# Patrol inspection robot for explosive atmospheres

**Who needs it**
- Refineries, chemical plants and tank farms send people on rounds where gas may be present. They want a four-wheeled robot that drives the rounds by itself and looks for leaks, hot spots and wrong readings.
- We sell through specialist dealers. They must be able to change wheels, sensors and battery with hand tools.

**Driving**
- 1 m/s forward; climb a 20° ramp, stop and hold there
- Turn on the spot within a 1.6 m circle
- At most 1,200 mm long, 1,000 wide and 1,050 high, with the head at any angle
- 90 mm of ground clearance; at most 260 kg
- 48 V supply, 6 hours a charge
- Recharges unattended, inside the hazardous area, in 6 hours
- Can be towed when dead

**Looking**
- Chosen sensors, up to 1.5 kg together: zoom camera (46 x 50 x 84 mm), thermal camera core, laser methane sensor (119 mm long, M74 x 1 thread at its front), lamp
- Aims all round without end and 80° up and down, at 25°/s, and returns to within 0.2°
- Cleans its own camera window
- A 100 N push on the head, from any side, does no damage

**Safety and surroundings**
- IEC 60079 series, gas group IIB, T4, zone 1
- Outdoors all year, IP65
- Shares walkways with people: stops when it touches someone in front or behind, and has emergency stops within reach

**Volume, cost and making**
- 100 a year
- A premium product: reliability and certification come before cost, but tooling must suit the volume.
- We have a general engineering works with machining, fabrication, finishing and electronics assembly, and regular suppliers of castings, forgings, mouldings, extrusions, gears, springs and glass.

---

**What the ramp and the turn ask**

I size the drive at the full 260 kg, 2,550 N. On the 20° ramp, with 3% rolling resistance, the wheels must push 2,550 x (0.342 + 0.028) = 944 N. At a wheel radius of 175 mm that is 83 N m a side.

Turning on the spot asks more. A steered front axle would spare the tyres, but it cannot turn the robot about its own middle. Steering all four wheels could, with four more actuators to protect from gas. I steer by running one side against the other and accept the scrub. With friction 0.8, a wheelbase of 600 and a track of 735, each side pushes at most 0.8 x 2,550 x 0.3 / 0.735 = 833 N, or 146 N m.

**A box that may explode inside**

A purged enclosure needs clean air carried on board, and intrinsic safety cannot carry the motors' power. So battery, drives and computer go into a flameproof box, 690 x 452 x 270 mm. I assume an explosion of 1 MPa and a test at 1.5.

An unribbed floor under the main chamber, about 470 x 442, would need 13.5 mm of S355. I use 5 mm plate and cut it into panels with frames, ribs and battery rails. The widest panel is 132 mm, which gives 0.5 x (132 / 5)² x 1 = 348 MPa at its edges, just under the 355 yield. In the test those edges will yield locally, so the flamepaths are gauged afterwards.

The main lid spans a 430 x 400 opening. Held only round its rim, 14.5 mm of 6061 would see about 0.31 x (400 / 14.5)² x 1.5 = 354 MPa in the test, over its yield of 240. Four ties from the frames therefore hold its middle, besides 28 M8 screws round the edge. A partition gives the battery its own chamber and lid.

At 100 a year the box is laser-cut, folded and welded. Its joint faces and bush seats are machined after welding, because welding moves them.

**Two motors, four wheels**

Hub motors would mean four more flameproof housings. I keep one motor a side in the box, so only two drive shafts pass the walls, each through a bronze bush 25 mm long. Motor, brake, encoder and reducer make 285 mm, over half the box's inner width, so the two sets lie side by side, with their axes 129 mm apart.

A 750 W servo gives 2.39 N m at 3,000 rpm. Through 50:1 at 90% that is 107 N m a side at 60 rpm, or 1.1 m/s. The ramp's 83 is continuous; the turn's 146 uses the motor's peak. That peak reaches 230 N m, above the reducer's 200 rating, so the drives' current must be limited. The brakes hold 3.2 x 50 = 160 N m a side.

Two 08B chains a side run to the axles. If one took the whole turn, its pull would be 146 / 0.0406 = 3.6 kN, against a breaking load of 17.8. Each axle cartridge slides to tension its chain.

There is no suspension, so two diagonal wheels may carry everything, 1,275 N each. Scrubbing at 0.8 then bends the axle with 1,020 x 0.175 = 178 N m. That puts 116 MPa in the 25 mm wheel seat before the keyway's notch and, with the wheel's load, about 5.3 kN on the inner 6206 bearing. The chain adds up to 3.6 x 89.5 / 38 = 8.5 kN there, square to it: 10 kN in all, against roughly 11 static. The axles are 42CrMo4.

Airless tyres with 40 through holes do the cushioning and cannot puncture. Their rubber is conductive. Tyres are compression moulded and rims sand-cast in A356; 400 of each a year justify simple tools.

**A head that can be pushed**

One large sensor housing would be opened for every sensor change. I hang a pod on each side of a central drum, one for the camera and one for the methane sensor, with lamp and thermal core in small pods above. One motor with its worm fills the drum, so the pan drive sits in the base. The housings are mostly turned 304, with long spigots and fine threads as flamepaths.

Each axis has a NEMA 17 stepper, a 1.5:1 belt and a 60:1 worm: 0.2 x 1.5 x 60 x 0.23 = 4.1 N m. The pods' weight asks an estimated 2.7. At a 3.8° lead the worm locks itself, so no brake is needed.

That lock is also a danger. A push of 100 N at a pod's outer edge, 177 mm from the pan axis, makes 17.7 N m, or 738 N at the wheel's 24 mm pitch radius. One tooth would see 738 / (8 x 0.8 x 0.39) = 296 MPa; the bronze yields at about 160. So the wheel is squeezed between friction faces by a disc spring and slips at 7 N m, where the tooth sees 117 MPa. The encoder ring sits beyond the clutch, so a slip loses no position.

Leads pass a slip ring and the hollow pan spindle, then twist inside the hollow tilt shaft. Pins stop the tilt just past 90°.

**Skin, leads and people**

Moulded covers would need large tools and could hold a static charge. The shell is 1.5 mm folded 5052. Small devices outside the box are mostly intrinsically safe and wired through two terminal boxes; the lidar is flameproof. The charging receiver is potted and wireless, so no contact can spark.

A safety edge is only 27 mm deep and cannot stop the robot from full speed. The lidar slows it to 0.2 m/s near anything. Then 50 ms of reaction and braking at 2 m/s² take 10 + 10 = 20 mm. Astern the lidar is blind, so reversing is held to 0.1 m/s.

**Building and opening it**

The box is welded, machined, coated and tested first. Reducers go in from above, then motors, side frames and chains. Tray, battery and leads follow, and then the lids; no lead passes through a lid. The head is built aside and lowered on late, before the rear cover and wheels. For a battery change the rear cover comes off, the terminal boxes are moved aside and 20 lid screws undone.

**Check against the brief**

- Size: met. 1,089 long from bumper to rear tyres, 878 over the bumper, 949 high at the worst tilt.
- Turning circle: 1.42 m about the middle; to be tested, as uneven load shifts the centre.
- Clearance: met, 106 mm under the box's side walls. Apart from the wheels, only the earthing strap hangs lower.
- Mass: I budget 200 kg, but the pieces add up to an estimated 229. The changes below add about 20, of which 16 is 2 mm more steel on 1 m² of box plate, still under 260; to be weighed.
- Speed, ramp and holding: met by calculation.
- 6 hours: 2,400 Wh allows 400 W on average; to be tested.
- Recharge: 50 Ah at 10 A is 5 hours plus taper; to be tested.
- Towing: met, by a tow eye and a socket that releases the brakes. It needs an outside 24 V supply.
- Sensors and aim: all four fit. Pan is endless, tilt ±90°, at 30 and 40°/s. Backlash of 0.04 mm at 24 mm is 0.1°; repeatability is to be tested.
- Window: partly met. The wiper misses the corner by its pivot and a wedge up to about 4 mm deep along the top edge. The blade must be longer, pass closer to the pivot and swing a little further; whether its tip then stays on the bezel is to be checked.
- 100 N push: missed at the wiper, whose thin arm or small motor would give way. A hoop standing higher than the wiper must take the push, at some cost in view. Elsewhere the clutches slip before a tooth breaks. At a tilt stop, 15.3 + 2.7 - 7 = 11 N m puts 390 N on a pin at 28 mm. The friction is a handbook value; to be tested.
- IEC 60079, T4 and IP65: to be tested and certified. The wall panels have almost no margin. They must go to 7 mm plate: 0.5 x (132 / 7)² x 1.5 = 267 MPa in the test.
- Contact stops: to be tested in front. Missed at the rear wheels: the tyres reach 23 mm further back than the rear safety edge and lie outside its ends, so they can touch someone first. A straight beam with a safety edge must stand behind them; it makes the robot about 1,150 long, and the dock's pad must reach over it and a tow rope pass under it. Emergency stops: partly met. They are on the tail and the right flank; from the front or left one must reach across. The nose and the left flank need one each.
- Dealer service: met with hand tools, but the battery is slow to reach.
- 100 a year: the processes suit it; not costed.

The model that follows doesn't have these changes yet. We won't release the robot before they are all in and tested.

design.py (build123d, millimetres) builds the pieces and their assembly, and ends with product, the parts list, where each made piece names the folder of its shop programs. Its other words: bodies: what moves as one, the first standing still; joins: how the copies of a body hold; joints: a tree, each at 0 in the pose drawn; couples: gears, screws, belts and cables; rolls: how it runs on the floor; cables: drawn only; order: each copy with the way it comes from, and how far; show: about six seconds of the product at work; along: threaded on before the wire is fixed; yearly: how many are made in a year; spec: the ratings, loads, sizes and flows of such a product; drives: what moves each axis; tools: tool points with their payload. Part 1 of 6:

FILE: design.py
"""Explosion-proof four-wheel inspection robot with a stainless pan-tilt head.

x runs from nose to tail, +y is the robot's right, z is up. Shell and frame pieces are drawn in these body coordinates.
"""
from functools import cache
from math import acos, asin, atan2, cos, degrees, hypot, pi, radians, sin, sqrt, tan

from build123d import *


# ---------------------------------------------------------------- stock and standard sizes
CLEAR = {3: 3.4, 4: 4.5, 5: 5.5, 6: 6.6, 8: 9, 10: 11}  # ISO 273 clearance holes
PITCH = {3: 0.5, 4: 0.7, 5: 0.8, 6: 1, 8: 1.25, 10: 1.5, 16: 2}  # ISO 261 coarse threads
CLINCH_HOLE = {4: 5.4, 5: 6.4, 6: 8.7}  # self-clinching nuts
O_CORD, O_GLAND, O_GROOVE = 1.5, 1.2, 2  # the head's O-rings: squeezed 20%, in a groove that they fill to 74%
SKIN, SKIN_R = 1.5, 2  # shell sheet and its inside bend radius
SEAM, RELIEF = 0.2, 1.5  # root gap of a weld; bend relief
LEAD_IN, TIGHT = 0.5, 0.02  # chamfers; the interference of a bearing's seat
FLAME_GAP, FLAME_SPIGOT = 0.15, 16.5  # IEC 60079-1, group IIB: the gap on a shaft's diameter; a spigot with 12.5 of flamepath beside its O-ring

# ---------------------------------------------------------------- running gear
WHEELBASE, TRACK = 600, 735
TYRE_R, TYRE_W = 175, 75
AXLE_X, AXLE_Z, WHEEL_Y = WHEELBASE / 2, TYRE_R, TRACK / 2
TYRE_WALL_R, TYRE_SHOULDER = 153, (167, 27)
TYRE_HOLES, TYRE_HOLE_D, TYRE_HOLE_R = 40, 12, 139
TREAD_PITCHES, TREAD_DEPTH, TREAD_GROOVE, TREAD_ZIGZAG, TREAD_SLANT = 18, 2.5, 3, 0.13, 6  # the zigzag as a share of the tread; the slant in degrees
SIPES, SIPE_SIZE = 2, 0.35  # in each shoulder block; their section as a share of a groove's
RIM_R, RIM_SEAT_R, RIM_BORE_R, RIM_LIP = 124, 114, 107, 5
TYRE_STRETCH = 2.5  # the tyre is moulded so much under the radius of its seat
SPOKE_FACE, SPOKE_BACK, SPOKE_W, SPOKE_FORK, SPOKE_CROTCH, SPOKE_ROOT_R = 30, 12, 12, 20, 52, 34
BOLT_SEAT, WHEEL_BOLT_R, WHEEL_EAR_R, WHEEL_BORE = 22, 48, 11, 50
WHEEL_CLOCK = (62, 26)
CAP_D, CAP_TOP = 60, 48

# ---------------------------------------------------------------- shell
SIDE_Y, UPPER_Y, SEAM_X = 320, 290, -429
WAIST_Z, WAIST_END, SHOULDER_Z, SILL_Z, SILL_Y = 454, 384, 461, 272, 380
DECK_Z, REAR_DECK_Z, HEM_Z = 604, 590, 440
BONNET_X, BONNET_Z, BONNET_HALF = -494, 463, 161
CROWN_X, CROWN_HALF, DECK_X, STEP_Y, DECK_Y = -138, 135, -94, 150, 197
RAMP_X, HOOD_END, HOOD_SEAM_X, REAR_TOP_X, REAR_X, CREASE_Z = 120, 150, 168, 357, 368, 504
TAIL_X, TAIL_TOP_Z, TAIL_SPLIT_Z, TAIL_LOW_Z = 400, 448, 300, 140
BROW_X, BROW_Y, BROW_Z, BROW_LOW_Z, FACE_X, CHEEK_X = -558, 298, 405, 383, -552, -504
CHIN_Y, CHIN_Z, FACE_CORNER_Z, CHEEK_LOW_Z = 172, 288, 333, 318
JAW_X, JAW_Z, JAW_LOW, MOUTH_Y, MOUTH_Z = -560, 245, (-516, 262, 120), 190, 196
NOSE_CAMERA_Z, NOSE_CAMERA_D = 380, 20
NOSE_SLOT, NOSE_SLOT_Y, NOSE_SLOT_Z, NOSE_SLOT_STEP = (60, 13), 100, 340, 24
FACE_SCREW_Y, FACE_SCREW_Z = 177, (344, 308)
PORT_Y, PORT_Z, PORT_D, PORT_L = 231, 259, 34, 27
BUTTON_Z, BUTTON_D = 289, 25
BONNET_SCREW_Y, BONNET_SCREW_UP = (91, 272), 14
DISC_D, BONNET_DISC, REAR_DISC, BEACON = 56, (-345, 195), (308, 186), (204, -194)
PATCH = (112, 46)
WAIST_SCREWS = [(x, z) for x in (-368, 368) for z in (416, 386)] + [(0, 334)]
CHEEK_SCREWS = [(-446, 326), (-446, 298), (-446, 266)]
VENT_X, VENT_Z, VENT_PITCH, VENT_COUNT, VENT_D = 63, 329, 9, (8, 9), 4.5
ARCH_Z, ARCH_X, ARCH_Y, ARCH_INNER_X, ARCH_OUTER = 375, (170, 380), 357, 96, (425, 320)
LIP_X, LIP_Y, LIP_Z, GUSSET_Y = (189, 358), 410, 362, 376
GUARD_SCREWS, SILL_SCREWS = [(215, 356), (345, 356)], [(-96, 258), (96, 258)]
PLATE_HALF, DECK_PLATE_END, DECK_PLATE_T, SLOPE_PLATE_L = 82, 118, 3, 112
SLOPE_SCREW = (-193, 76)
BLOCK_X, BLOCK_HALF, BLOCK_H, BLOCK_BEVEL = (44, 118), 38, 50, 20
BUMPER_X, BUMPER_Z, BUMPER_KNEE_Y, BUMPER_SWEEP, BUMPER_WING, BUMPER_R = -574, 150, 268, 19, 150, 100
BEAM, BEAM_WALL, EDGE_DEPTH, EDGE_H = 25, 2, 27, 30
APRON_X, APRON_Z, APRON_SCREW, RATING_PLATE, RATING_T, RIVET_AT = -522, (124, 178), (127, 164), (76, 52), 0.8, (32, 20)

# ---------------------------------------------------------------- lidar
LIDAR_X, LIDAR_D, LIDAR_Z, LIDAR_H = -315, 103, 566, 72
GUARD_R, GUARD_BACK, GUARD_T, GUARD_POST = 63, 60, 11, (25, 13)
PLINTH_R, PLINTH_CONE, PLINTH_BACK, PLINTH_Z = 83, (20, 23), 70, 490

# ---------------------------------------------------------------- head; x along the tilt axis, the pods look toward -y
HEAD_X, TILT_Z, HEAD_TURN = -22, 796, -14
BASE_D, BASE_TOP_Z, NECK_D = 125, 698, 65
DRUM_D, DRUM_BORE, DRUM_HALF, FLANGE_D, FLANGE_T = 121, 115, 54, 146, 6
POD_X, POD_D, POD_FRONT, POD_BACK, POD_HUB_D = 129, 96, 71, 88, 76
UPPER_Z, UPPER_D, STALK_D, STALK_Y = 103, 66, 16, -16
LAMP_FRONT, THERMAL_FRONT = 50, 70
DRUM_SCREW_R, DRUM_SCREWS, POD_SCREW_R, UPPER_SCREW_R, MODULE_SCREW_R = 67, 8, 43.5, 29, 22
BEZEL_T, UPPER_BEZEL_T, LASER_EYE_D, UPPER_EYE_D = 8, 6, 68, 34
CAMERA_WINDOW, CAMERA_DROP, WIPER_AT, WIPER_BLADE_X, WIPER_SWING = (41, 35), -6, (14, 27), 16, 85
BACK_BEVEL, EARTH_ANGLE, EARTH_AT = 6, 155, -46

# ---------------------------------------------------------------- flameproof box and frame
# Four ties hold the main lid's middle to the frames. The lids' screws are class 12.9, tightened to 22 kN (M8, 32 N m) and 35 kN (M10, 63 N m). With bending and prying, at 1 and at 1.5 MPa:
# an M8 bears 25 and 30 kN (it yields at 40), a tie 27 and 41 kN (59), a lid 130 and 205 MPa (240); a joint's inner edge opens 0.12 and 0.24, and its outer edge stays shut.
WALL, WALL_R, BOX_FRONT, BOX_REAR, BOX_Y, FLOOR_Z, RIM_Z, TOP_Z = 5, 10, -340, 350, 226, 110, 365.5, 380
RIB_T, RIB_DEPTH, FRAME_X, FRAME_FLOOR, FRAME_LEG, END_RIB_Y, SIDE_RIB_X, RAIL, RAIL_Y = 6, 36, (-245, -135, 0), 56, 40, 52, 233, 15, (-110, 0, 110)
FRAME_KNEE_R, TIE_Y, TIE_W, TIE_FOOT, TIE_HEAD, TIE_HOLE, TIE_RING = 40, 86, 28, (40, 20), (36, 25), (10, 18), 13
TIES = [(FRAME_X[0], 0), (FRAME_X[1], 0), (FRAME_X[2], -TIE_Y), (FRAME_X[2], TIE_Y)]  # the reducers are lowered between the last two
PARTITION_X, GLAND_Z, GLAND_PITCH, GLAND_HOLE, GLAND_BOSS, PARTITION_BOSS_Y, WALL_BOSS_X = 135, 329, 32, 17, (30, 10), (48, 146), (-88, 0, 88)
GLAND_Y, GLAND_X = ([middle + s * GLAND_PITCH / 2 for middle in bosses for s in (-1, 1)] for bosses in (PARTITION_BOSS_Y, WALL_BOSS_X))
TOP_X, TOP_Y, LID_LAP, LID_SCREW_IN, LID_PITCH, CORD_D, CORD_OUT = (-352, 370), 234, 34, 11, 68, 3, 5
MAIN_OPENING, BATTERY_OPENING, OPENING_Y, LID_T, LID_HOLE, LID_WASHER_T = (-318, 112), (182, 336), 200, 14.5, (8, 11.4), 2.5
LID_Z = TOP_Z + LID_T
PLATE_T, SPACER_D, SPACER_SPIGOT, SPACER_TOP = 8, 20, 16, [(310, 300), (200, 320)]
LUG_Y, LUG_W, LUG_T, LUG_HOLE_Y = 178, 28, 6, 189
TRAY_X, TRAY_Z, TRAY_LUG_X, TRAY_Y, TRAY_T = (-312, 100), 302, (-296, 84), 197, 3
BATTERY, BATTERY_X, BATTERY_PLAY, STRAP_W, STRAP_SINK, STRAP_SCREW_Y = (150, 344, 240), 259, 1, 40, 10, 40
HORN_Y, HORN_T, HORN_TOP, HORN_FOOT, BUMPER_BOLTS, ARM_T = 159, 4, (300, 355), (132, 188), (-412, -384), 6
CHARGER, CHARGER_Z, CHARGER_SCREWS, CHARGER_LEAD = (35, 300, 105), 242.5, [(130, 205), (130, 280)], (100, 270)
TOW_X, TOW_Z, TOW_T, TOW_EYE, EARTH_STRAP, EARTH_STRAP_AT = 392, 126, 8, (26, 50), (25, 4), (363, 34)
STAY_Y, STAY_Z, TAIL_SCREW_Y, TAIL_SCREW_Z = 150, (205, 360), 168, (220, 250, 315, 345)
STOP_AT, KEY_AT, RELEASE_AT, COVER_SCREW, COVER_REAR_SCREW, HOOD_TAB_T = (0, 418), (70, 418), (140, 418), (181, 471), (200, 476), 2
SIDE_STOP_AT, REAR_PORT_Z, REAR_EDGE_Z, REAR_EDGE_HALF, REAR_EDGE_LEAD_Y, EDGE_RAIL_DEPTH, EDGE_RAIL_T, EDGE_RAIL_EAR = (260, 532), 418, 370, 275, -123, 25, 2, 28
BRACKET_T, FOOT_W, FOOT_SCREW, FOOT_HOLE = 3, 30, 18, (5, 10)
PEDESTAL_X, PEDESTAL_Y, PEDESTAL_FEET, DECK_SCREWS = (-134, 114), 100, (-110, 90), [(x, y) for x in (-124, 104) for y in (-70, 70)]
STAND_X, STAND_Y, STAND_FEET = (-385, -240), 78, (-310, -260)
PLINTH_SCREWS, PLINTH_WALL, PLINTH_ROOF, LIDAR_LEAD = [(x, s * y) for x, y in ((-53, 53), (63, 45)) for s in (-1, 1)], 15, 14, 34
TERMINAL_AT, TERMINAL_BOX, TERMINAL_EAR = (245, 105), (80, 160, 75), 9

# ---------------------------------------------------------------- wheel drives; lengths run outward from the centre plane
CHAIN_PITCH, ROLLER_D, CHAIN_INSIDE, CHAIN_OUTSIDE, CHAIN_H = 12.7, 8.5, 7.75, 14.4, 11.8  # ISO 606 08B-1
TEETH, CHAIN_SPANS = 20, (19, 29)  # pitches from the reducer to the near and the far axle
SPROCKET_R, SPROCKET_TIP, SPROCKET_L, SPROCKET_HUB, TOOTH_AT, TOOTH_W = CHAIN_PITCH / 2 / sin(pi / TEETH), 44, 33, 45, 19, 7
MOTOR_X = (CHAIN_SPANS[1] ** 2 - CHAIN_SPANS[0] ** 2) * CHAIN_PITCH ** 2 / (4 * AXLE_X)
MOTOR_Z = AXLE_Z + sqrt((CHAIN_SPANS[0] * CHAIN_PITCH) ** 2 - (AXLE_X - MOTOR_X) ** 2)
SHAFT_D, KEY_W, KEY_H, KEY_SINK, KEYWAY_TOP = 25, 8, 7, 4, 15.8  # DIN 6885 key 8 x 7
REDUCER_Y, REDUCER_D, REDUCER_L, REDUCER_FLANGE, REDUCER_PILOT, REDUCER_BOLT_R, REDUCER_RATIO = 198, 115, 130, 12, 80, 65, 50
SERVO, SERVO_L, SERVO_BRAKE_L, SERVO_ENCODER_L, SERVO_SHAFT, SERVO_BOLT_R = 80, 92, 38, 25, 19, 45
DRIVE_FLANGE_D, DRIVE_LOBE_R, DRIVE_BOSS_D, BUSH_D, BUSH_L, DRIVE_SEAL = 92, 11, 56, 33, 25, (25, 40, 7)
DRIVE_BEARING, DRIVE_BEARING_Y, HOUSING_FLANGE, HOUSING_SPIGOT, HOUSING_BOLT_R = (20, 42, 12), 304, (76, 6), (52, 6), 32  # 6004-2RS
SPROCKET_Y = 237
CARTRIDGE_Y = SPROCKET_Y + 2 * SPROCKET_L
WHEEL_BEARING, BEARING_GAP, AXLE_SEAL, COLLAR_L = (30, 62, 16), 22, (36, 62, 7), 9.5  # 6206-2RS
CARTRIDGE_D, CARTRIDGE_FLANGE, CARTRIDGE_BOLT_R = 76, (120, 8), 49
COLLAR_AT = 2 * WHEEL_BEARING[2] + BEARING_GAP
HUB_Y, HUB_L, HUB_D = CARTRIDGE_Y + COLLAR_AT + COLLAR_L, 25, 114
INNER_KEY_L, OUTER_KEY_L, AXLE_THREAD, END_PLATE_D = 56, 22, 22, 36
# Each cartridge slides from 1 inward to 7 outward of a new chain's place, more than half a pitch; an eccentric cam pushes it and takes the chain's pull.
TAKE_UP, TAKE_UP_OUT, CAM_D = 4, 3, 42
CAM_REACH = (CARTRIDGE_FLANGE[0] + CAM_D) / 2
CAM_PIVOT = CAM_REACH - TAKE_UP_OUT
SPACER_SPOTS = [(s * x, z) for x, z in ((AXLE_X - CAM_PIVOT, AXLE_Z), *SPACER_TOP) for s in (-1, 1)]
HUB_SCALLOP_R = 24  # the key passes the scallops to the cartridge's screws
CHAIN_GUARD_END, CHAIN_GUARD_EAR, CHAIN_GUARD_SCREW_X, CHAIN_COVER_SCREWS = (360, 283), 20, (110, 300), [(-255, 296), (255, 296)]
WEAR_STRIP_W, WEAR_STRIP_TOP, WEAR_STRIP_SCREW_X = 20, [(10, 156), (146, 147), (300, 125)], (30, 270)

# ---------------------------------------------------------------- worm drive of pan and tilt; z on the wheel's axis, the worm along x
MODULE, WHEEL_TEETH, WORM_D, WHEEL_W, WORM_L, PRESSURE, BACKLASH = 0.8, 60, 12, 8, 16, 20, 0.04
WORM_Y, WORM_LEAD, HELIX = (MODULE * WHEEL_TEETH + WORM_D) / 2, pi * MODULE, degrees(atan2(MODULE, WORM_D))
MOUNT_Z, WHEEL_HUB, HEAD_KEY = 18, (30, 14), (4, 14, 2.4)
CLUTCH_JOURNAL, CLUTCH_PLAY, CLUTCH_FLANGE, CLUTCH_THREAD, CLUTCH_SLIT, CLUTCH_NUT = (36, 7), 0.03, (44, 3), (25, 1), 5, (30, 3)
PRESSURE_PLATE_T, PRESSURE_RIM, PRESSURE_PLAY, TONGUE_PLAY, TONGUE_RELIEF, LEG_RELIEF = 2.5, 1, 0.2, 0.4, 4, (22, -3, -5.5)
DISC_SPRING, SPRING_FREE, SPRING_FITTED = (50, 25.4, 1.5), 3.1, 2.5  # DIN 2093; its height free and as set
YOKE_X, YOKE_Y, YOKE_SCREWS, YOKE_DOWELS, YOKE_DOWEL = 15, (20.5, 42), [(-31.5, 13), (31.5, 13)], [(-31, 4), (31, 4)], (4, 12)
WORM_BEARING, TAIL_BEARING, THRUST_BEARING = (6, 15, 5), (6, 10, 3), (6, 14, 5)  # F696, MR106, F6-14M
YOKE_FOOT, YOKE_FOOT_T, YOKE_LEG_T, YOKE_CLEAR_R, BELT_TAKE_UP = (38, -2), 6, 4, 25.3, 1
STEPPER, STEPPER_L, STEPPER_HOLES, STEPPER_PILOT, STEPPER_AT = 42, 34, 15.5, 22, (31.5, -35)  # NEMA 17
PULLEY_X, MOTOR_PULLEY_R, WORM_PULLEY_R, PULLEY_HUB, BELT_W = 20.6, 6.1, 9.3, 7, 6  # GT2, 20 and 30 teeth
HEAD_BEARING, SPINDLE_BORE, TILT_BORE, CLIP_T = (20, 32, 7), 12, 10, 1.2  # 6804-2RS; DIN 471 circlip
ENCODER_RING, READER_H = (WHEEL_HUB[0] + 0.05, 36, 5), 10
READER_SCREWS, AXIS_BOARD, AXIS_BOARD_Y, BOARD_POSTS, BOARD_POST_L = [(-11, -26), (11, -26)], (58, 34), -31, [(-24, -31), (24, -31)], 32
BASE_BORE, BASE_THREAD, BASE_CAP_Z, PAN_MOUNT_Z, BASE_FOOT_Z, BOSS = 117, 120, 694.5, 682, 590, (52, 732)
BASE_FLOOR_D, BASE_FLOOR_T, BASE_SPIGOT, STUD_R = 156, 8, 12.5, 71
HATCH_BORE, HATCH_SPIGOT, HATCH_FLANGE, HATCH_BOLT_R, HATCH_GLAND_X = 88, 18, (118, 6), 52, 30
NECK_TOP, NECK_BORE, SPINDLE_END, UPPER_BEARING_Z, SPINDLE_COLLAR = TILT_Z - 50, 59, 648.5, 716, 24
CAP_SPIGOT, CAP_SKIRT_R, CAP_BOSS, HUB_START, HUB_END, HUB_BORE, HUB_WEB = 8, 55, (40, 26.5), 62, 102, 68, (11.5, 26)
HUB_FLAMEPATH, LEAD_SLOT, HUB_SCREW, HUB_SCREW_SEAT = 13, 9, (8, 12), 4
STOP_PIN, STOP_R, TILT_RANGE = (6, 18), 28, 90
POD_BORE, POD_MOUTH, UPPER_SPIGOT, UPPER_BORE, LAMP_THREAD, LASER_THREAD = 90, 80, 15, 50, 52, 74
SLED_X, SLED_T, SLED_SCREWS, CAMERA_SCREWS, CAMERA_BODY = (-15, 7), 2, [(-10, 28), (2, 28)], (-30, 20), (46, 50, 84)

# ---------------------------------------------------------------- electrics: length, width and height; x, y and the turn on floor or tray
UNITS = {"Servo drive": (130, 90, 42), "Contactor": (56, 50, 58), "Main fuse": (56, 56, 28), "Branch fuse": (56, 56, 28), "Computer": (150, 120, 56), "Converter": (110, 62, 30),
         "Safety relay": (90, 45, 60), "Release relay": (70, 40, 36), "Router": (100, 70, 30), "Inertial unit": (36, 36, 22), "Barrier": (130, 80, 28)}
FLOOR_UNITS = [("Servo drive", -190, 92, 90), ("Servo drive", -190, -92, -90), ("Converter", -286, 100, 90), ("Release relay", -286, -100, 90)]
TRAY_UNITS = [*[(name, x, PARTITION_BOSS_Y[0], 0) for name, x in (("Main fuse", 58), ("Contactor", -60), ("Branch fuse", -175))], ("Computer", -190, -114, 0), ("Safety relay", -205, 150, 0),
              ("Router", -62, -110, 90), ("Inertial unit", -60, -14, 0), ("Barrier", 60, -85, 90)]
UNIT_EAR, POWER_BOARD, POWER_BOARD_AT, POWER_BOARD_HOLES, BOARD_T, BOARD_LIFT = 7, (100, 72), (-70, 140), (45, 31), 1.6, 10
TRAY_WINDOW_AT, TRAY_WINDOW, FAN_AT, FAN, FAN_HOLES, FAN_EYE = (-266, 70), (56, 90), (-190, -17), (60, 25), 25, 56


# ================================================================ geometry helpers
def V(*xyz):
    return Vector(*xyz)


def on_plane(a, b, c, x=None, y=None, z=None):
    """The point of the plane through a, b and c that has the two coordinates given."""
    normal, known = (b - a).cross(c - a), (x, y, z)
    missing = (normal.dot(a) - sum(n * v for n, v in zip(normal, known) if v is not None)) / tuple(normal)[known.index(None)]
    return V(*(missing if v is None else v for v in known))


def flip(point):
    return V(point.X, -point.Y, point.Z)


def across(*half):
    """A facet that spans the centre line, from the corners of its right half."""
    return [*half, *map(flip, reversed(half))]


def both(name, *corners):
    return {f"{name} R": list(corners), f"{name} L": [*map(flip, corners)]}


def polar(r, angle):
    return r * cos(radians(angle)), r * sin(radians(angle))


def circle_of(r, count, start=0):
    return [polar(r, start + 360 * k / count) for k in range(count)]


def corners(x, y):
    return [(i * x, j * y) for i in (-1, 1) for j in (-1, 1)]


def facing(point, way, x_dir=None):
    """A place whose z axis points that way."""
    return Plane(origin=tuple(point), z_dir=tuple(way), x_dir=x_dir).location


def sides_of(facet):
    return list(zip(facet, facet[1:] + facet[:1]))


def normal_of(facet):
    return sum((p.cross(q) for p, q in sides_of(facet)), V(0, 0, 0)).normalized()


def has_side(facet, p, q):
    return any((a - p).length + (b - q).length < 1e-3 for a, b in sides_of(facet))


def sheet(outward, facets):
    """The outer facets of a folded or welded sheet body, each turned to face outward like the first."""
    (name, first), *rest = facets.items()
    done = {name: first if normal_of(first).dot(V(*outward)) > 0 else first[::-1]}
    for name, facet in rest:
        against = any(has_side(other, q, p) for other in done.values() for p, q in sides_of(facet))
        done[name] = facet if against else facet[::-1]
    return done


def folded(body, names=None, t=SKIN, r=SKIN_R):
    """One piece of a sheet body. Each facet named is bent up from the first earlier one that it meets; its other shared edges stand back for a corner weld."""
    names = names or list(body)
    neighbour = lambda name, p, q: next((n for n in body if n != name and has_side(body[n], q, p)), None)
    parent = {name: next(n for n in names[:k] if any(has_side(body[n], q, p) for p, q in sides_of(body[name]))) for k, name in enumerate(names) if k}
    solids, runs = [], {}
    for name in names:
        up, lines = normal_of(body[name]), []
        for p, q in sides_of(body[name]):
            along, other, back = (q - p).normalized(), neighbour(name, p, q), 0
            if other:
                turn = up.cross(normal_of(body[other])).dot(along)
                half = tan(atan2(abs(turn), up.dot(normal_of(body[other]))) / 2)
                bent = other == parent.get(name) or name == parent.get(other)
                back = (r + t * (turn > 0)) * half if bent else t * half * (turn > 0) + SEAM / 2
            lines.append((p + up.cross(along) * back, q + up.cross(along) * back, along, other))
        meets = []
        for (_, end, a, _), (start, _, b, _) in zip(lines[-1:] + lines, lines):
            sine = a.cross(b).dot(up)
            meets.append([end, start] if abs(sine) < 1e-3 else [end + a * ((start - end).cross(b).dot(up) / sine)] * 2)
        for k, line in enumerate(lines):
            runs[name, line[3]] = meets[k][1], meets[(k + 1) % len(lines)][0]
        outline = [p for end, start in meets for p in ([end] if (end - start).length < 1e-6 else [end, start])]
        solids.append(Solid.extrude(Face(Wire.make_polygon(outline)), up * -t))
    for child, name in parent.items():
        (p, q), (c, d), up, next_up = runs[name, child], runs[child, name], normal_of(body[name]), normal_of(body[child])
        along, ends = (q - p).normalized(), next(s for s in sides_of(body[name]) if has_side(body[child], *s[::-1]))
        crowded = [RELIEF * (sum(any((v - end).length < 1e-3 for v in body[n]) for n in names) > 2) for end in ends]
        p, q = p + along * (max(0, (d - p).dot(along)) + crowded[0]), q + along * (min(0, (c - q).dot(along)) - crowded[1])
        convex = up.cross(next_up).dot(along) > 0
        hinge = Axis(p + up * (-r - t if convex else r), along if convex else -along)
        solids.append(Solid.revolve(Face(Wire.make_polygon([p, q, q - up * t, p - up * t])), degrees(acos(up.dot(next_up))), hinge))
    return solids[0].fuse(*solids[1:]).clean() if parent else solids[0]


def pierce(places, d, depth=SKIN, proud=0.5):
    """Holes that go in from each place along its -z."""
    with Locations(*[place * Pos(0, 0, (proud - depth) / 2) for place in places]):
        Cylinder(d / 2, depth + proud, mode=Mode.SUBTRACT)


def turned(*profile):
    """Revolves a half section of (radius, z) about z."""
    revolve(Face(Wire.make_polygon([(r, 0, z) for r, z in profile])), Axis.Z)


def on_facet(body, name, lift=0, **known):
    """The place on a facet's outside that has the two coordinates given."""
    facet, up = body[name], normal_of(body[name])
    point = on_plane(facet[0], facet[1], facet[0] + up.cross(facet[1] - facet[0]), **known)
    return facing(point + up * lift, up, x_dir=tuple(V(0, 1, 0) - up * up.Y) if abs(up.Y) < 0.99 else (1, 0, 0))


def on_side(spots, side=1, y=SIDE_Y):
    return [facing((x, side * y, z), (0, side, 0), (1, 0, 0)) for x, z in spots]


# ================================================================ standard parts
def hex_socket(across_flats, top, depth):
    extrude(Plane.XY.offset(top) * Face(Wire.make_polygon(circle_of(across_flats / sqrt(3), 6))), -depth, mode=Mode.SUBTRACT)


def shank(d, length):
    tip = min(0.12 * d, 0.6)
    return [(0, -length), (d / 2 - tip, -length), (d / 2, tip - length)]


@cache
def make_screw(standard, d, length):
    with BuildPart() as screw:
        if standard == "ISO4762":
            r = {3: 2.75, 4: 3.5, 5: 4.25, 6: 5, 8: 6.5, 10: 8}[d]
            turned(*shank(d, length), (d / 2, 0), (r, 0), (r, 0.9 * d), (r - 0.1 * d, d), (0, d))
            hex_socket(0.8 * d, d, 0.55 * d)
        elif standard == "ISO7380":
            r, h = {3: 2.85, 4: 3.8, 5: 4.75, 6: 5.25, 8: 7, 10: 8.75}[d], 0.55 * d
            turned(*shank(d, length), (d / 2, 0), (r, 0), (r, 0.15 * h), (0.9 * r, 0.4 * h), (0.7 * r, 0.75 * h), (0.42 * r, h), (0, h))
            hex_socket(0.6 * d, h, 0.6 * h)
        elif standard == "ISO10642":
            turned(*shank(d, length), (d / 2, -0.62 * d), (1.12 * d, 0), (0, 0))
            hex_socket(0.62 * d, 0, 0.4 * d)
        elif standard == "ISO4026":
            turned(*shank(d, length), (d / 2, 0), (0, 0))
            hex_socket(0.5 * d, 0, 0.4 * length)
        elif standard == "ISO4027":
            turned((0, -length), (d / 8, -length), (d / 2, 3 * d / 8 - length), (d / 2, 0), (0, 0))
            hex_socket(0.5 * d, 0, 0.4 * length)
        else:
            turned(*shank(d, length), (d / 2, 0), (0, 0))
            extrude(Face(Wire.make_polygon(circle_of(1.6 * d / sqrt(3), 6))), 0.64 * d)
    return screw.part


@cache
def make_nut(d, across_flats, height):
    with BuildPart() as nut:
        with BuildSketch():
            RegularPolygon(across_flats / 2, 6, major_radius=False)
            Circle(d / 2, mode=Mode.SUBTRACT)
        extrude(amount=height)
    return nut.part


@cache
def make_lock_nut(d):
    """With a nylon insert."""
    across_flats, hexagon, height = {3: (5.5, 2.4, 4), 6: (10, 5.2, 7), 8: (13, 6.8, 9.2)}[d]
    with BuildPart() as nut:
        add(make_nut(d, across_flats, hexagon))
        turned((d / 2, hexagon), (0.47 * across_flats, hexagon), (0.4 * across_flats, height), (d / 2, height))
    return nut.part


@cache
def make_o_ring(bore):
    with BuildPart() as ring:
        Torus((bore + O_CORD) / 2, O_CORD / 2)
    return ring.part


def o_groove(r, z, side=-1):
    """Rising about z: in a spigot that enters a bore of radius r, or, with side 1, in a bore round a shaft of that radius."""
    land, root = r - 0.05 * (side < 0), r + side * O_GLAND
    return [(land, z - O_GROOVE / 2), (root, z - O_GROOVE / 2), (root, z + O_GROOVE / 2), (land, z + O_GROOVE / 2)]


@cache
def make_ring(bore, outside, height):
    with BuildPart() as ring:
        turned((bore / 2, 0), (outside / 2, 0), (outside / 2, height), (bore / 2, height))
    return ring.part


@cache
def make_disc(d, height):
    with BuildPart() as disc:
        turned((0, 0), (d / 2, 0), (d / 2, height), (0, height))
    return disc.part


@cache
def make_clinch_nut(d):
    body, height = {4: (7.9, 2), 5: (8.7, 2), 6: (11, 4)}[d]
    with BuildPart() as nut:
        turned((d / 2, -0.9), (CLINCH_HOLE[d] / 2, -0.9), (CLINCH_HOLE[d] / 2, 0), (body / 2, 0), (body / 2, height), (d / 2, height))
    return nut.part


@cache
def make_dowel(d, length):
    with BuildPart() as dowel:
        turned((0, 0), (0.4 * d, 0), (d / 2, 0.1 * d), (d / 2, length - 0.1 * d), (0.4 * d, length), (0, length))
    return dowel.part


@cache
def make_rivet(d, grip):
    dome = [(0.875 * d, 0), (0.8 * d, 0.24 * d), (0.5 * d, 0.5 * d), (0, 0.6 * d)]
    with BuildPart() as rivet:
        turned(*[(r, -grip - z) for r, z in dome[::-1]], (d / 2, -grip), (d / 2, 0), *dome)
    return rivet.part


@cache
def make_inner_ring(bore, outside, width):
    with BuildPart() as ring:
        add(make_ring(bore, bore + 0.316 * (outside - bore), width))
    return ring.part


@cache
def make_outer_ring(bore, outside, width, flange=0):
    """With its balls and seals, which lie just under the faces."""
    land, race, r = bore / 2 + 0.158 * (outside - bore) + 0.15, outside / 2 - 0.14 * (outside - bore), outside / 2
    rim = [(r, width - flange), (r + flange, width - flange), (r + flange, width)] if flange else [(r, width - 0.3), (r - 0.3, width)]
    with BuildPart() as ring:
        turned((land, 0.3), (race, 0.3), (race, 0), (r - 0.3, 0), (r, 0.3), *rim, (race, width), (race, width - 0.3), (land, width - 0.3))
    return ring.part


@cache
def make_lip_seal(shaft, outside, width):
    r, lip = outside / 2, shaft / 2 - 0.15
    with BuildPart() as seal:
        turned((r, 0), (r, width), (shaft / 2 + 0.5, width), (lip, 1.5), (lip, 1), (lip + 1.4, 1), (lip + 1.8, width - 1.5), (r - 1.3, width - 1.5), (r - 1.3, 0))
    return seal.part


@cache
def make_key(width, height, length):
    """It stands on its keyway's floor, x = 0, along z."""
    with BuildPart() as key:
        with BuildSketch(Plane.YZ):
            SlotOverall(length, width, rotation=90)
        extrude(amount=height)
    return key.part


def keyseat(width, length, floor, z):
    with Locations((floor, 0, z)):
        add(make_key(width, 10, length), mode=Mode.SUBTRACT)


def keyway(width, top):
    with Locations((top / 2, 0, 0)):
        Box(top, width, 200, mode=Mode.SUBTRACT)


@cache
def make_circlip():
    with BuildPart() as clip:
        with BuildSketch():
            Circle(12)
            Circle(9.5, mode=Mode.SUBTRACT)
            with Locations((11, 0)):
                Rectangle(6, 3, mode=Mode.SUBTRACT)
        extrude(amount=CLIP_T)
    return clip.part


GLAND_THREAD, GLAND_L, COUPLER_STUB = 15, 24, 5


@cache
def make_gland():
    with BuildPart() as gland:
        turned((4, -GLAND_THREAD), (8, -GLAND_THREAD), (8, 0), (8, 7), (10.6, 7), (10.6, 19), (7.6, GLAND_L), (4, GLAND_L))
        add(make_nut(15, 22, 5))
    return gland.part


@cache
def make_antenna_coupler():
    """It screws in like a gland, with an SMA socket at each end and a potted isolator between them."""
    inner, outer = -GLAND_THREAD - COUPLER_STUB, GLAND_L - COUPLER_STUB
    with BuildPart() as coupler:
        turned((0, inner), (3, inner), (3, -GLAND_THREAD), (8, -GLAND_THREAD), (8, 0), (10, 0), (10, outer), (3, outer), (3, GLAND_L), (0, GLAND_L))
        add(make_nut(15, 22, 8))
    return coupler.part


@cache
def make_board_post(length):
    """Hexagon pillar, M3 stud below and M3 socket above."""
    with BuildPart() as post:
        with BuildSketch():
            RegularPolygon(2.75, 6, major_radius=False)
        extrude(amount=length)
        turned(*shank(3, 5), (1.5, 0), (0, 0))
        pierce([Pos(0, 0, length)], 3, 7)
    return post.part


# ================================================================ shell: corners and facets
BONNET_CORNER, BONNET_FOOT = V(BONNET_X, UPPER_Y, BONNET_Z), V(BONNET_X, BONNET_HALF, BONNET_Z)
CROWN, STEP_TOP, DECK_CORNER = V(CROWN_X, CROWN_HALF, DECK_Z), V(DECK_X, STEP_Y, DECK_Z), V(DECK_X, DECK_Y, DECK_Z)
CREASE_END = V(REAR_X, UPPER_Y, CREASE_Z)
FLANK = (BONNET_CORNER, CREASE_END, DECK_CORNER)
RAMP_TOP, RAMP_FOOT = on_plane(*FLANK, x=RAMP_X, z=DECK_Z), on_plane(*FLANK, x=HOOD_END, z=REAR_DECK_Z)
CREASE_MID = on_plane(*FLANK, x=HOOD_SEAM_X, y=UPPER_Y)
HOOD = sheet((0, 0, 1), {
    "deck": across(CROWN, STEP_TOP, DECK_CORNER, RAMP_TOP),
    "bonnet": across(BONNET_FOOT, CROWN),
    "ramp": across(RAMP_TOP, RAMP_FOOT),
    **both("step", BONNET_FOOT, STEP_TOP, CROWN),
    **both("shoulder", BONNET_FOOT, BONNET_CORNER, DECK_CORNER, STEP_TOP),
    **both("flank", BONNET_CORNER, CREASE_MID, RAMP_FOOT, RAMP_TOP, DECK_CORNER),
    **both("hem", BONNET_CORNER, V(BONNET_X + 20, UPPER_Y, HEM_Z), V(HOOD_SEAM_X, UPPER_Y, HEM_Z), CREASE_MID)})

COVER_GAP = 2
COVER_FRONT, COVER_BACK = on_plane(*FLANK, x=HOOD_END + COVER_GAP, z=REAR_DECK_Z), on_plane(*FLANK, x=REAR_TOP_X, z=REAR_DECK_Z)
COVER_CREASE = on_plane(*FLANK, x=HOOD_SEAM_X + COVER_GAP, y=UPPER_Y)
COVER_FOOT = on_plane(COVER_BACK, flip(COVER_BACK), CREASE_END, y=UPPER_Y, z=SHOULDER_Z + 3)
REAR_COVER = sheet((0, 0, 1), {
    "top": across(COVER_FRONT, COVER_BACK),
    **both("flank", COVER_FRONT, COVER_CREASE, CREASE_END, COVER_BACK),
    **both("hem", COVER_CREASE, V(COVER_CREASE.X, UPPER_Y, WAIST_Z), V(REAR_X - 4, UPPER_Y, WAIST_Z), COVER_FOOT, CREASE_END),
    "back": across(COVER_BACK, CREASE_END, COVER_FOOT)})

ARCH_GAP = 1
arch_edge = lambda s: [V(s * (ARCH_INNER_X - ARCH_GAP), SIDE_Y, SILL_Z + ARCH_GAP), V(s * (ARCH_X[0] - ARCH_GAP), SIDE_Y, ARCH_Z + ARCH_GAP), V(s * (ARCH_X[1] + ARCH_GAP), SIDE_Y, ARCH_Z + ARCH_GAP)]
WAIST_TOP = [V(SEAM_X + 1, SIDE_Y, WAIST_Z), V(WAIST_END, SIDE_Y, WAIST_Z)]
WAIST = sheet((0, 1, 0), {
    "side": [*WAIST_TOP, V(WAIST_END, SIDE_Y, ARCH_Z + ARCH_GAP), *arch_edge(1)[1::-1], *arch_edge(-1), V(SEAM_X + 1, SIDE_Y, CHEEK_LOW_Z + 1)],
    "shoulder": [*WAIST_TOP, V(WAIST_END, UPPER_Y + 1.5, SHOULDER_Z), V(SEAM_X + 1, UPPER_Y + 1.5, SHOULDER_Z)]})

TAIL_TOP, TAIL_SPLIT = V(TAIL_X, SIDE_Y - 2, TAIL_TOP_Z), V(TAIL_X, SIDE_Y - 2, TAIL_SPLIT_Z)
COVER_LINING = [p - normal_of(REAR_COVER["back"]) * SKIN for p in REAR_COVER["back"][:3]]
UPSTAND = [on_plane(*COVER_LINING, y=UPPER_Y - 6, z=z) for z in (SHOULDER_Z - 1, SHOULDER_Z + 28)]
tail_ledge = lambda y: on_plane(TAIL_TOP, flip(TAIL_TOP), UPSTAND[0], x=WAIST_END + 2, y=y)
TAIL = sheet((1, 0, 0), {
    "back": across(TAIL_TOP, TAIL_SPLIT),
    "ledge": across(TAIL_TOP, tail_ledge(TAIL_TOP.Y), tail_ledge(UPSTAND[0].Y), UPSTAND[0]),
    "upstand": across(*UPSTAND),
    **both("side", TAIL_TOP, TAIL_SPLIT, V(WAIST_END + 2, TAIL_TOP.Y, TAIL_SPLIT_Z), tail_ledge(TAIL_TOP.Y))})
VALANCE = sheet((1, 0, 0), {
    "back": across(TAIL_SPLIT - V(0, 0, 1), V(TAIL_X, TAIL_TOP.Y, AXLE_Z + 10)),
    "slope": across(V(TAIL_X, TAIL_TOP.Y, AXLE_Z + 10), V(TAIL_X - 25, TAIL_TOP.Y - 20, TAIL_LOW_Z))})

BONNET_WAY, SHOULDER_WAY = (V(p.X - BONNET_X, 0, DECK_Z - BONNET_Z).normalized() for p in (CROWN, STEP_TOP))
TAB_L = 28  # the nose's tabs lie one thickness under the hood's front edge
NOSE_RIDGE = lambda y: V(BONNET_X, y, BONNET_Z - SKIN / BONNET_WAY.X)
nose_tab = lambda y0, y1, way: [NOSE_RIDGE(y0), NOSE_RIDGE(y1), NOSE_RIDGE(y1) + way * TAB_L, NOSE_RIDGE(y0) + way * TAB_L]
NOSE_CORNER, BROW, BROW_LOW = NOSE_RIDGE(UPPER_Y + 1), V(BROW_X, BROW_Y, BROW_Z), V(BROW_X, BROW_Y, BROW_LOW_Z)
CHEEK_TOP = V(SEAM_X - 1, SIDE_Y, WAIST_Z)
BROW_END = on_plane(BROW, NOSE_CORNER, CHEEK_TOP, x=CHEEK_X, y=SIDE_Y)
BROW_END_LOW, BROW_TAB = V(CHEEK_X, SIDE_Y, BROW_LOW_Z - 6), V(BROW_X, 44, BROW_LOW_Z)
FACE_TOP, FACE_CORNER, CHIN = V(FACE_X, BROW_Y, BROW_LOW_Z), V(FACE_X, BROW_Y, FACE_CORNER_Z), V(FACE_X, CHIN_Y, CHIN_Z)
CHEEK_KNEE, CHEEK_FOOT = V(CHEEK_X, SIDE_Y, BROW_END_LOW.Z - 3), V(CHEEK_X, SIDE_Y, CHEEK_LOW_Z + 1)

NOSE = sheet((-1, 0, 1), {
    "slope": across(*map(NOSE_RIDGE, (120, 250, 281)), NOSE_CORNER, BROW),
    "tab": nose_tab(-120, 120, BONNET_WAY),
    **both("tab", *nose_tab(250, 281, SHOULDER_WAY)),
    "brow": across(BROW, BROW_LOW, BROW_TAB, BROW_TAB + V(0, 0, 5), BROW_TAB + V(0, -RELIEF, 5), BROW_TAB - V(0, RELIEF, 0), BROW_TAB - V(0, 15, 23)),
    **both("return", BROW_LOW, BROW_TAB, BROW_TAB + V(14, 0, 0), BROW_LOW + V(14, -5, 0)),
    **both("corner", BROW, BROW_END, CHEEK_TOP, NOSE_CORNER),
    **both("temple", BROW, BROW_LOW, BROW_END_LOW, BROW_END),
    **both("shoulder", NOSE_CORNER, CHEEK_TOP, V(CHEEK_TOP.X, NOSE_CORNER.Y + 0.5, SHOULDER_Z)),
    **both("side", BROW_END, BROW_END_LOW, BROW_END_LOW + V(3, 0, 0), CHEEK_KNEE + V(3, 0, 0), CHEEK_KNEE, CHEEK_FOOT, V(CHEEK_TOP.X, SIDE_Y, CHEEK_LOW_Z - 2), CHEEK_TOP),
    **both("cheek", FACE_TOP, FACE_CORNER, CHEEK_FOOT, CHEEK_KNEE),
    "face": across(FACE_TOP, FACE_CORNER, CHIN)})

JAW_CORNER, JAW_CHIN, LEDGE = V(JAW_X, BROW_Y, FACE_CORNER_Z - 8), V(JAW_X, CHIN_Y + 2, CHIN_Z - 8), V(13, -1, 9)
JAW_KNEE, JAW_CHEEK, JAW_FOOT = V(JAW_X, BROW_Y, JAW_Z), V(CHEEK_X, SIDE_Y, JAW_Z), V(*JAW_LOW)
JAW_CHEEK_TOP, JAW_END = V(CHEEK_X, SIDE_Y, CHEEK_LOW_Z), V(SEAM_X - 1, SIDE_Y, JAW_Z)
JAW_HEEL = on_plane(JAW_KNEE, JAW_CHEEK, JAW_FOOT, x=JAW_FOOT.X + 50, z=JAW_FOOT.Z)
mouth = lambda z: on_plane(JAW_KNEE, flip(JAW_KNEE), JAW_FOOT, y=MOUTH_Y, z=z)
JAW = sheet((-1, 0, 0), {
    "face": across(JAW_CHIN, JAW_CORNER, JAW_KNEE),
    "slope": across(JAW_KNEE, JAW_FOOT, mouth(JAW_FOOT.Z), mouth(MOUTH_Z)),
    "ledge": across(JAW_CHIN, JAW_CHIN + LEDGE - V(0, 1, 0)),
    **both("ledge", JAW_CHIN, JAW_CORNER, JAW_CORNER + LEDGE - V(0, 10, 3), on_plane(JAW_CHIN, JAW_CORNER, JAW_CORNER + LEDGE - V(0, 10, 3), x=JAW_X + LEDGE.X, y=CHIN_Y + 2)),
    **both("cheek", JAW_CORNER, JAW_CHEEK_TOP, JAW_CHEEK, JAW_KNEE),
    **both("side", JAW_CHEEK_TOP, V(JAW_END.X, SIDE_Y, CHEEK_LOW_Z - 3), JAW_END, JAW_CHEEK),
    **both("jowl", JAW_KNEE, JAW_CHEEK, JAW_HEEL, JAW_FOOT),
    **both("skirt", JAW_CHEEK, JAW_END, V(JAW_END.X, JAW_HEEL.Y, JAW_HEEL.Z), JAW_HEEL)})

FRAME_Y = SIDE_Y - SKIN  # outer face of the side plates
guard_root = lambda x, z=ARCH_Z: V(x, FRAME_Y, z)
GUARD_IN, GUARD_OUT, LIP_IN, LIP_OUT = V(ARCH_X[0], ARCH_Y, ARCH_Z), V(ARCH_X[1], ARCH_Y, ARCH_Z), V(LIP_X[0], LIP_Y, LIP_Z), V(LIP_X[1], LIP_Y, LIP_Z)
GUARD_HEEL, GUARD_TOE = V(ARCH_INNER_X + 1, ARCH_Y, SILL_Z + 1.5), V(ARCH_OUTER[0], ARCH_Y, ARCH_OUTER[1])
MUDGUARD = sheet((0, 0, 1), {
    "top": [guard_root(ARCH_X[0]), guard_root(ARCH_X[1]), GUARD_OUT, GUARD_IN],
    "lip": [GUARD_IN, GUARD_OUT, LIP_OUT, LIP_IN],
    "flange": [guard_root(ARCH_X[0]), guard_root(ARCH_X[1]), guard_root(ARCH_X[1] - 25, ARCH_Z - 30), guard_root(ARCH_X[0] + 25, ARCH_Z - 30)],
    "inner ramp": [guard_root(ARCH_X[0]), GUARD_IN, GUARD_HEEL, guard_root(GUARD_HEEL.X, GUARD_HEEL.Z)],
    "outer ramp": [guard_root(ARCH_X[1]), GUARD_OUT, GUARD_TOE, guard_root(*ARCH_OUTER)],
    "inner gusset": [GUARD_IN, LIP_IN, on_plane(GUARD_IN, LIP_IN, GUARD_HEEL, y=SILL_Y, z=GUARD_HEEL.Z), GUARD_HEEL],
    "outer gusset": [GUARD_OUT, LIP_OUT, on_plane(GUARD_OUT, LIP_OUT, GUARD_TOE, y=GUSSET_Y, z=GUARD_TOE.Z), GUARD_TOE]})
SILL_HALF = ARCH_INNER_X + 8
SILL = sheet((0, 0, 1), {
    "top": [V(x, y, SILL_Z) for x, y in ((-SILL_HALF, FRAME_Y), (SILL_HALF, FRAME_Y), (SILL_HALF, SILL_Y), (-SILL_HALF, SILL_Y))],
    "flange": [guard_root(x, z) for x, z in ((-SILL_HALF, SILL_Z), (SILL_HALF, SILL_Z), (SILL_HALF, SILL_Z - 26), (-SILL_HALF, SILL_Z - 26))]})

BONNET_SCREWS = [(s * y, "tab" if y < BONNET_HALF else "tab R" if s > 0 else "tab L") for y in BONNET_SCREW_Y for s in (-1, 1)]
on_tab = lambda lift: [on_facet(NOSE, tab, lift, x=BONNET_X + BONNET_SCREW_UP, y=y) for y, tab in BONNET_SCREWS]
on_front = lambda x, spots: [facing((x, y, z), (-1, 0, 0), (0, -1, 0)) for y, z in spots]
on_back = lambda x, spots, x_dir=None: [facing((x, y, z), (1, 0, 0), x_dir) for y, z in spots]
on_top = lambda z, spots: [Pos(x, y, z) for x, y in spots]
pair = lambda spots: [(s * y, z) for y, z in spots for s in (-1, 1)]
FACE_SCREWS = on_front(FACE_X, pair([(FACE_SCREW_Y, z) for z in FACE_SCREW_Z]))
TAIL_SCREWS = on_back(TAIL_X, pair([(TAIL_SCREW_Y, z) for z in TAIL_SCREW_Z]))
COVER_SCREWS = [*on_side([COVER_SCREW], -1, UPPER_Y), *on_side([COVER_SCREW], 1, UPPER_Y)]
COVER_REAR_SCREWS = [on_facet(REAR_COVER, "back", y=y, z=z) for y, z in pair([COVER_REAR_SCREW])]
PORTS = on_front(JAW_X, pair([(PORT_Y, PORT_Z)]))
REAR_PORTS, TAIL_GROMMETS = on_back(TAIL_X, pair([(PORT_Y, REAR_PORT_Z)]), (0, 1, 0)), on_back(TAIL_X, [(REAR_EDGE_LEAD_Y, REAR_EDGE_Z)])
SIDE_STOP = on_facet(REAR_COVER, "flank R", x=SIDE_STOP_AT[0], z=SIDE_STOP_AT[1])  # within reach when the tail stands at a wall
PORT_GROMMETS = [on_facet(JAW, "slope", y=y, z=z) for y, z in pair([(PORT_Y + 8, MOUTH_Z - 10)])]
BUTTON = on_facet(JAW, "cheek L", x=(JAW_X + CHEEK_X) / 2, z=BUTTON_Z)
BONNET_DISCS = [on_facet(HOOD, f"shoulder {side}", x=BONNET_DISC[0], y=s * BONNET_DISC[1]) for side, s in (("L", -1), ("R", 1))]
REAR_DISCS = on_top(REAR_DECK_Z, [(REAR_DISC[0], s * REAR_DISC[1]) for s in (-1, 1)])
DISC_BODY, BEACON_THREAD, PORT_THREAD, STOP_THREAD, GROMMET_HOLE = 46, 20, 16, 22, 10
PATCHES = [on_facet(NOSE, "slope", y=s * (BROW_Y - 5 - PATCH[0] / 2), z=BROW_Z + 17.5) for s in (-1, 1)]
SLOPE_PLATE_T, SLOPE_PLATE_X, CHARGER_STUB = 2, CROWN_X - 1 - SLOPE_PLATE_L / 2 * BONNET_WAY.X, 18
SLOPE_SCREWS = [on_facet(HOOD, "bonnet", x=SLOPE_SCREW[0], y=s * SLOPE_SCREW[1]) for s in (-1, 1)]
APRON_SCREWS, RIVETS = on_front(APRON_X, pair([APRON_SCREW])), [(y, sum(APRON_Z) / 2 + z) for y, z in corners(*RIVET_AT)]


def mirrored(part):
    with BuildPart() as other_hand:
        add(part.mirror(Plane.XZ))
    return other_hand.part


def head_opening(z):
    """Lets the head's floor and the audio housing's screws pass."""
    with BuildSketch(Plane.XY.offset(z + 1), mode=Mode.PRIVATE) as opening:
        with Locations((HEAD_X, 0)):
            Circle(BASE_FLOOR_D / 2 + 1.5)
        with Locations((sum(BLOCK_X) / 2 - 20, 0)):
            RectangleRounded(BLOCK_X[1] - BLOCK_X[0], 2 * BLOCK_HALF, 5)
    extrude(opening.sketch, -BRACKET_T - 2, mode=Mode.SUBTRACT)


# ================================================================ shell: pieces
@cache
def make_hood():
    run, plinth = 1 / BONNET_WAY.X, on_facet(HOOD, "bonnet", 1, x=LIDAR_X, y=0)
    cone_x = (LIDAR_Z - PLINTH_CONE[1] - plinth.position.Z) / BONNET_WAY.Z + 3
    with BuildPart() as hood:
        add(folded(HOOD, ["deck", "bonnet", "ramp"]))
        with BuildSketch(Plane(plinth.position, x_dir=BONNET_WAY, z_dir=normal_of(HOOD["bonnet"]))):
            with BuildLine():
                edge, back = PLINTH_R + 1.5, PLINTH_BACK * run + 2
                ThreePointArc((0, edge), (-PLINTH_R * run - 3, 0), (0, -edge))
                Polyline((0, -edge), (cone_x, -edge), (back, 4 - edge + PLINTH_CONE[0] / 2), (back, edge - 4 - PLINTH_CONE[0] / 2), (cone_x, edge), (0, edge))
            make_face()
        extrude(amount=-SKIN - 2, mode=Mode.SUBTRACT)
        head_opening(DECK_Z)
        pierce(on_top(DECK_Z, DECK_SCREWS), CLEAR[6])
        pierce(on_tab(SKIN)[:2], CLEAR[6])
        pierce(SLOPE_SCREWS, CLEAR[3])
    return hood.part


@cache
def make_hood_side_right():
    with BuildPart() as side:
        add(folded(HOOD, ["flank R", "hem R", "shoulder R", "step R"]))
        pierce(on_tab(SKIN + 0.1)[3:], CLEAR[6], SKIN + 0.3)
        pierce(BONNET_DISCS[1:], DISC_BODY + 0.5)
    return side.part


def make_hood_side_left():
    return mirrored(make_hood_side_right())


@cache
def make_hood_tab():
    """Welded inside the hood's hem; the rear cover's screw goes into its clinch nut"""
    with BuildPart() as tab:
        with BuildSketch():
            with Locations((-15, 0)):
                RectangleRounded(56, 26, 3)
            Circle(CLINCH_HOLE[6] / 2, mode=Mode.SUBTRACT)
        extrude(amount=-HOOD_TAB_T)
    return tab.part


@cache
def make_rear_cover():
    with BuildPart() as cover:
        add(folded(REAR_COVER))
        pierce(COVER_SCREWS, CLEAR[6])
        pierce(COVER_REAR_SCREWS, CLEAR[5])
        pierce(REAR_DISCS, DISC_BODY + 0.5)
        pierce(on_top(REAR_DECK_Z, [BEACON]), BEACON_THREAD + 0.5)
        pierce([SIDE_STOP], STOP_THREAD + 0.5)
    return cover.part


@cache
def make_waist_right():
    with BuildPart() as waist:
        add(folded(WAIST))
        pierce(on_side(WAIST_SCREWS), CLEAR[5])
        with BuildSketch(Plane.XZ.offset(-SIDE_Y)):
            with Locations((-VENT_X, VENT_Z), (VENT_X, VENT_Z)), GridLocations(VENT_PITCH, VENT_PITCH, *VENT_COUNT):
                Circle(VENT_D / 2)
        extrude(amount=SKIN, mode=Mode.SUBTRACT)
    return waist.part


def make_waist_left():
    return mirrored(make_waist_right())


@cache
def make_tail():
    with BuildPart() as tail:
        add(folded(TAIL))
        pierce(TAIL_SCREWS[4:], CLEAR[5])
        pierce(on_back(TAIL_X, [STOP_AT, KEY_AT, RELEASE_AT]), STOP_THREAD + 0.5)
        pierce([place * Pos(0, 0, -SKIN) for place in COVER_REAR_SCREWS], CLINCH_HOLE[5])
        pierce(REAR_PORTS, PORT_THREAD + 0.5)
        pierce(TAIL_GROMMETS, GROMMET_HOLE)
    return tail.part


@cache
def make_valance():
    with BuildPart() as valance:
        add(folded(VALANCE))
        pierce(TAIL_SCREWS[:4], CLEAR[5])
        pierce(on_back(TAIL_X, pair(CHARGER_SCREWS)), CLEAR[6])
        pierce(on_back(TAIL_X, [CHARGER_LEAD]), CHARGER_STUB + 1)
    return valance.part


@cache
def make_nose_top():
    with BuildPart() as nose:
        add(folded(NOSE, ["slope", "tab", "tab R", "tab L", "brow", "return R", "return L"]))
        pierce(on_tab(0), CLINCH_HOLE[6])
        pierce(on_front(BROW_X, [(0, NOSE_CAMERA_Z)]), NOSE_CAMERA_D + 0.5)
    return nose.part


@cache
def make_nose_corner_right():
    with BuildPart() as corner:
        add(folded(NOSE, ["corner R", "temple R", "shoulder R"]))
    return corner.part


def make_nose_corner_left():
    return mirrored(make_nose_corner_right())


@cache
def make_nose_face():
    with BuildPart() as face:
        add(folded(NOSE, ["face", "cheek R", "cheek L", "side R", "side L"]))
        with BuildSketch(Plane.YZ.offset(FACE_X)):
            with Locations((0, NOSE_SLOT_Z)), GridLocations(2 * NOSE_SLOT_Y, NOSE_SLOT_STEP, 2, 3):
                SlotOverall(*NOSE_SLOT)
            with Locations((0, NOSE_CAMERA_Z)):
                RectangleRounded(NOSE_CAMERA_D + 12, NOSE_CAMERA_D + 12, 4)
        extrude(amount=SKIN, mode=Mode.SUBTRACT)
        pierce([*FACE_SCREWS, *on_side(CHEEK_SCREWS[:1], 1), *on_side(CHEEK_SCREWS[:1], -1)], CLEAR[5])
    return face.part


@cache
def make_slot_backing():
    """Spot-welded behind a group of the nose's slots."""
    with BuildPart() as backing:
        with BuildSketch():
            RectangleRounded(NOSE_SLOT[0] + 24, 2 * NOSE_SLOT_STEP + NOSE_SLOT[1] + 16, 4)
        extrude(amount=SKIN)
    return backing.part


@cache
def make_jaw():
    with BuildPart() as jaw:
        add(folded(JAW, ["face", "slope", "ledge", "ledge R", "ledge L"]))
        pierce(PORTS, PORT_THREAD + 0.5)
        pierce(PORT_GROMMETS, GROMMET_HOLE)
    return jaw.part


@cache
def make_jaw_cheek_right():
    with BuildPart() as cheek:
        add(folded(JAW, ["cheek R", "side R", "jowl R", "skirt R"]))
        pierce(on_side(CHEEK_SCREWS[1:]), CLEAR[5])
    return cheek.part


def make_jaw_cheek_left():
    with BuildPart() as cheek:
        add(mirrored(make_jaw_cheek_right()))
        pierce([BUTTON], BUTTON_D + 0.5)
    return cheek.part


@cache
def make_mudguard_a():
    """Right rear and left front."""
    with BuildPart() as guard:
        add(folded(MUDGUARD))
        pierce(on_side(GUARD_SCREWS), CLEAR[5])
    return guard.part


@cache
def make_mudguard_b():
    return mirrored(make_mudguard_a())


@cache
def make_sill():
    with BuildPart() as sill:
        add(folded(SILL))
        pierce(on_side(SILL_SCREWS), CLEAR[5])
    return sill.part


@cache
def make_corner_patch():
    with BuildPart() as patch:
        with BuildSketch():
            RectangleRounded(*PATCH, 1)
        extrude(amount=1)
    return patch.part


def make_slope_plate():
    with BuildPart() as plate:
        with BuildSketch():
            RectangleRounded(2 * PLATE_HALF, SLOPE_PLATE_L, 2)
            with Locations(*pair([(SLOPE_SCREW[1], (SLOPE_PLATE_X - SLOPE_SCREW[0]) / BONNET_WAY.X)])):
                Circle(CLEAR[3] / 2, mode=Mode.SUBTRACT)
        extrude(amount=SLOPE_PLATE_T)
    return plate.part


def make_apron():
    """Shuts the jaw's mouth, and carries the rating plate."""
    with BuildPart() as apron:
        with BuildSketch(Plane.YZ.offset(APRON_X)):
            with Locations((0, sum(APRON_Z) / 2)):
                RectangleRounded(2 * HORN_Y, APRON_Z[1] - APRON_Z[0], 3)
        extrude(amount=SKIN)
        pierce(APRON_SCREWS, CLEAR[5])
        pierce(on_front(APRON_X, RIVETS), 3.2)
    return apron.part


def make_rating_plate():
    with BuildPart() as plate:
        with BuildSketch():
            RectangleRounded(*RATING_PLATE, 2)
            with Locations(*corners(*RIVET_AT)):
                Circle(1.6, mode=Mode.SUBTRACT)
        extrude(amount=RATING_T)
    return plate.part


BLOCK_MID = sum(BLOCK_X) / 2
BLOCK_SCREWS = [(BLOCK_MID, s * (BLOCK_HALF - 7)) for s in (-1, 1)]
STUDS = [(HEAD_X + x, y) for x, y in circle_of(STUD_R, 4, 45)]


def make_deck_plate():
    with BuildPart() as plate:
        with BuildSketch(Plane.XY.offset(DECK_Z)):
            with Locations((CROWN_X + 1, 0)):
                RectangleRounded(DECK_PLATE_END - CROWN_X - 1, 2 * PLATE_HALF, 2, align=(Align.MIN, Align.CENTER))
        extrude(amount=DECK_PLATE_T)
        for d, spots in ((BASE_D + 1, [(HEAD_X, 0)]), (6, STUDS), (CLEAR[5], DECK_SCREWS), (CLEAR[4], BLOCK_SCREWS), (GROMMET_HOLE, [(BLOCK_MID, 0)])):
            pierce(on_top(DECK_Z + DECK_PLATE_T, spots), d, DECK_PLATE_T)
    return plate.part


BLOCK_ROOM = (50, 48, 30)


def make_audio_housing():
    half = (BLOCK_X[1] - BLOCK_X[0]) / 2
    with BuildPart() as block:
        with BuildSketch(Plane.XZ):
            Polygon((-half, 0), (half, 0), (half, BLOCK_H - 14), (half - BLOCK_BEVEL, BLOCK_H), (-half, BLOCK_H), align=None)
        extrude(amount=BLOCK_HALF, both=True)
        with BuildSketch():
            RectangleRounded(*BLOCK_ROOM[:2], 7)
        extrude(amount=BLOCK_ROOM[2], mode=Mode.SUBTRACT)
        pierce([facing((0, y, 0), (0, 0, -1)) for _, y in BLOCK_SCREWS], 4, 12)
        pierce(on_back(half, [(y, z) for y in range(-14, 15, 7) for z in (8, 15, 22)]), 5, half - BLOCK_ROOM[0] / 2)  # sound holes
    return block.part
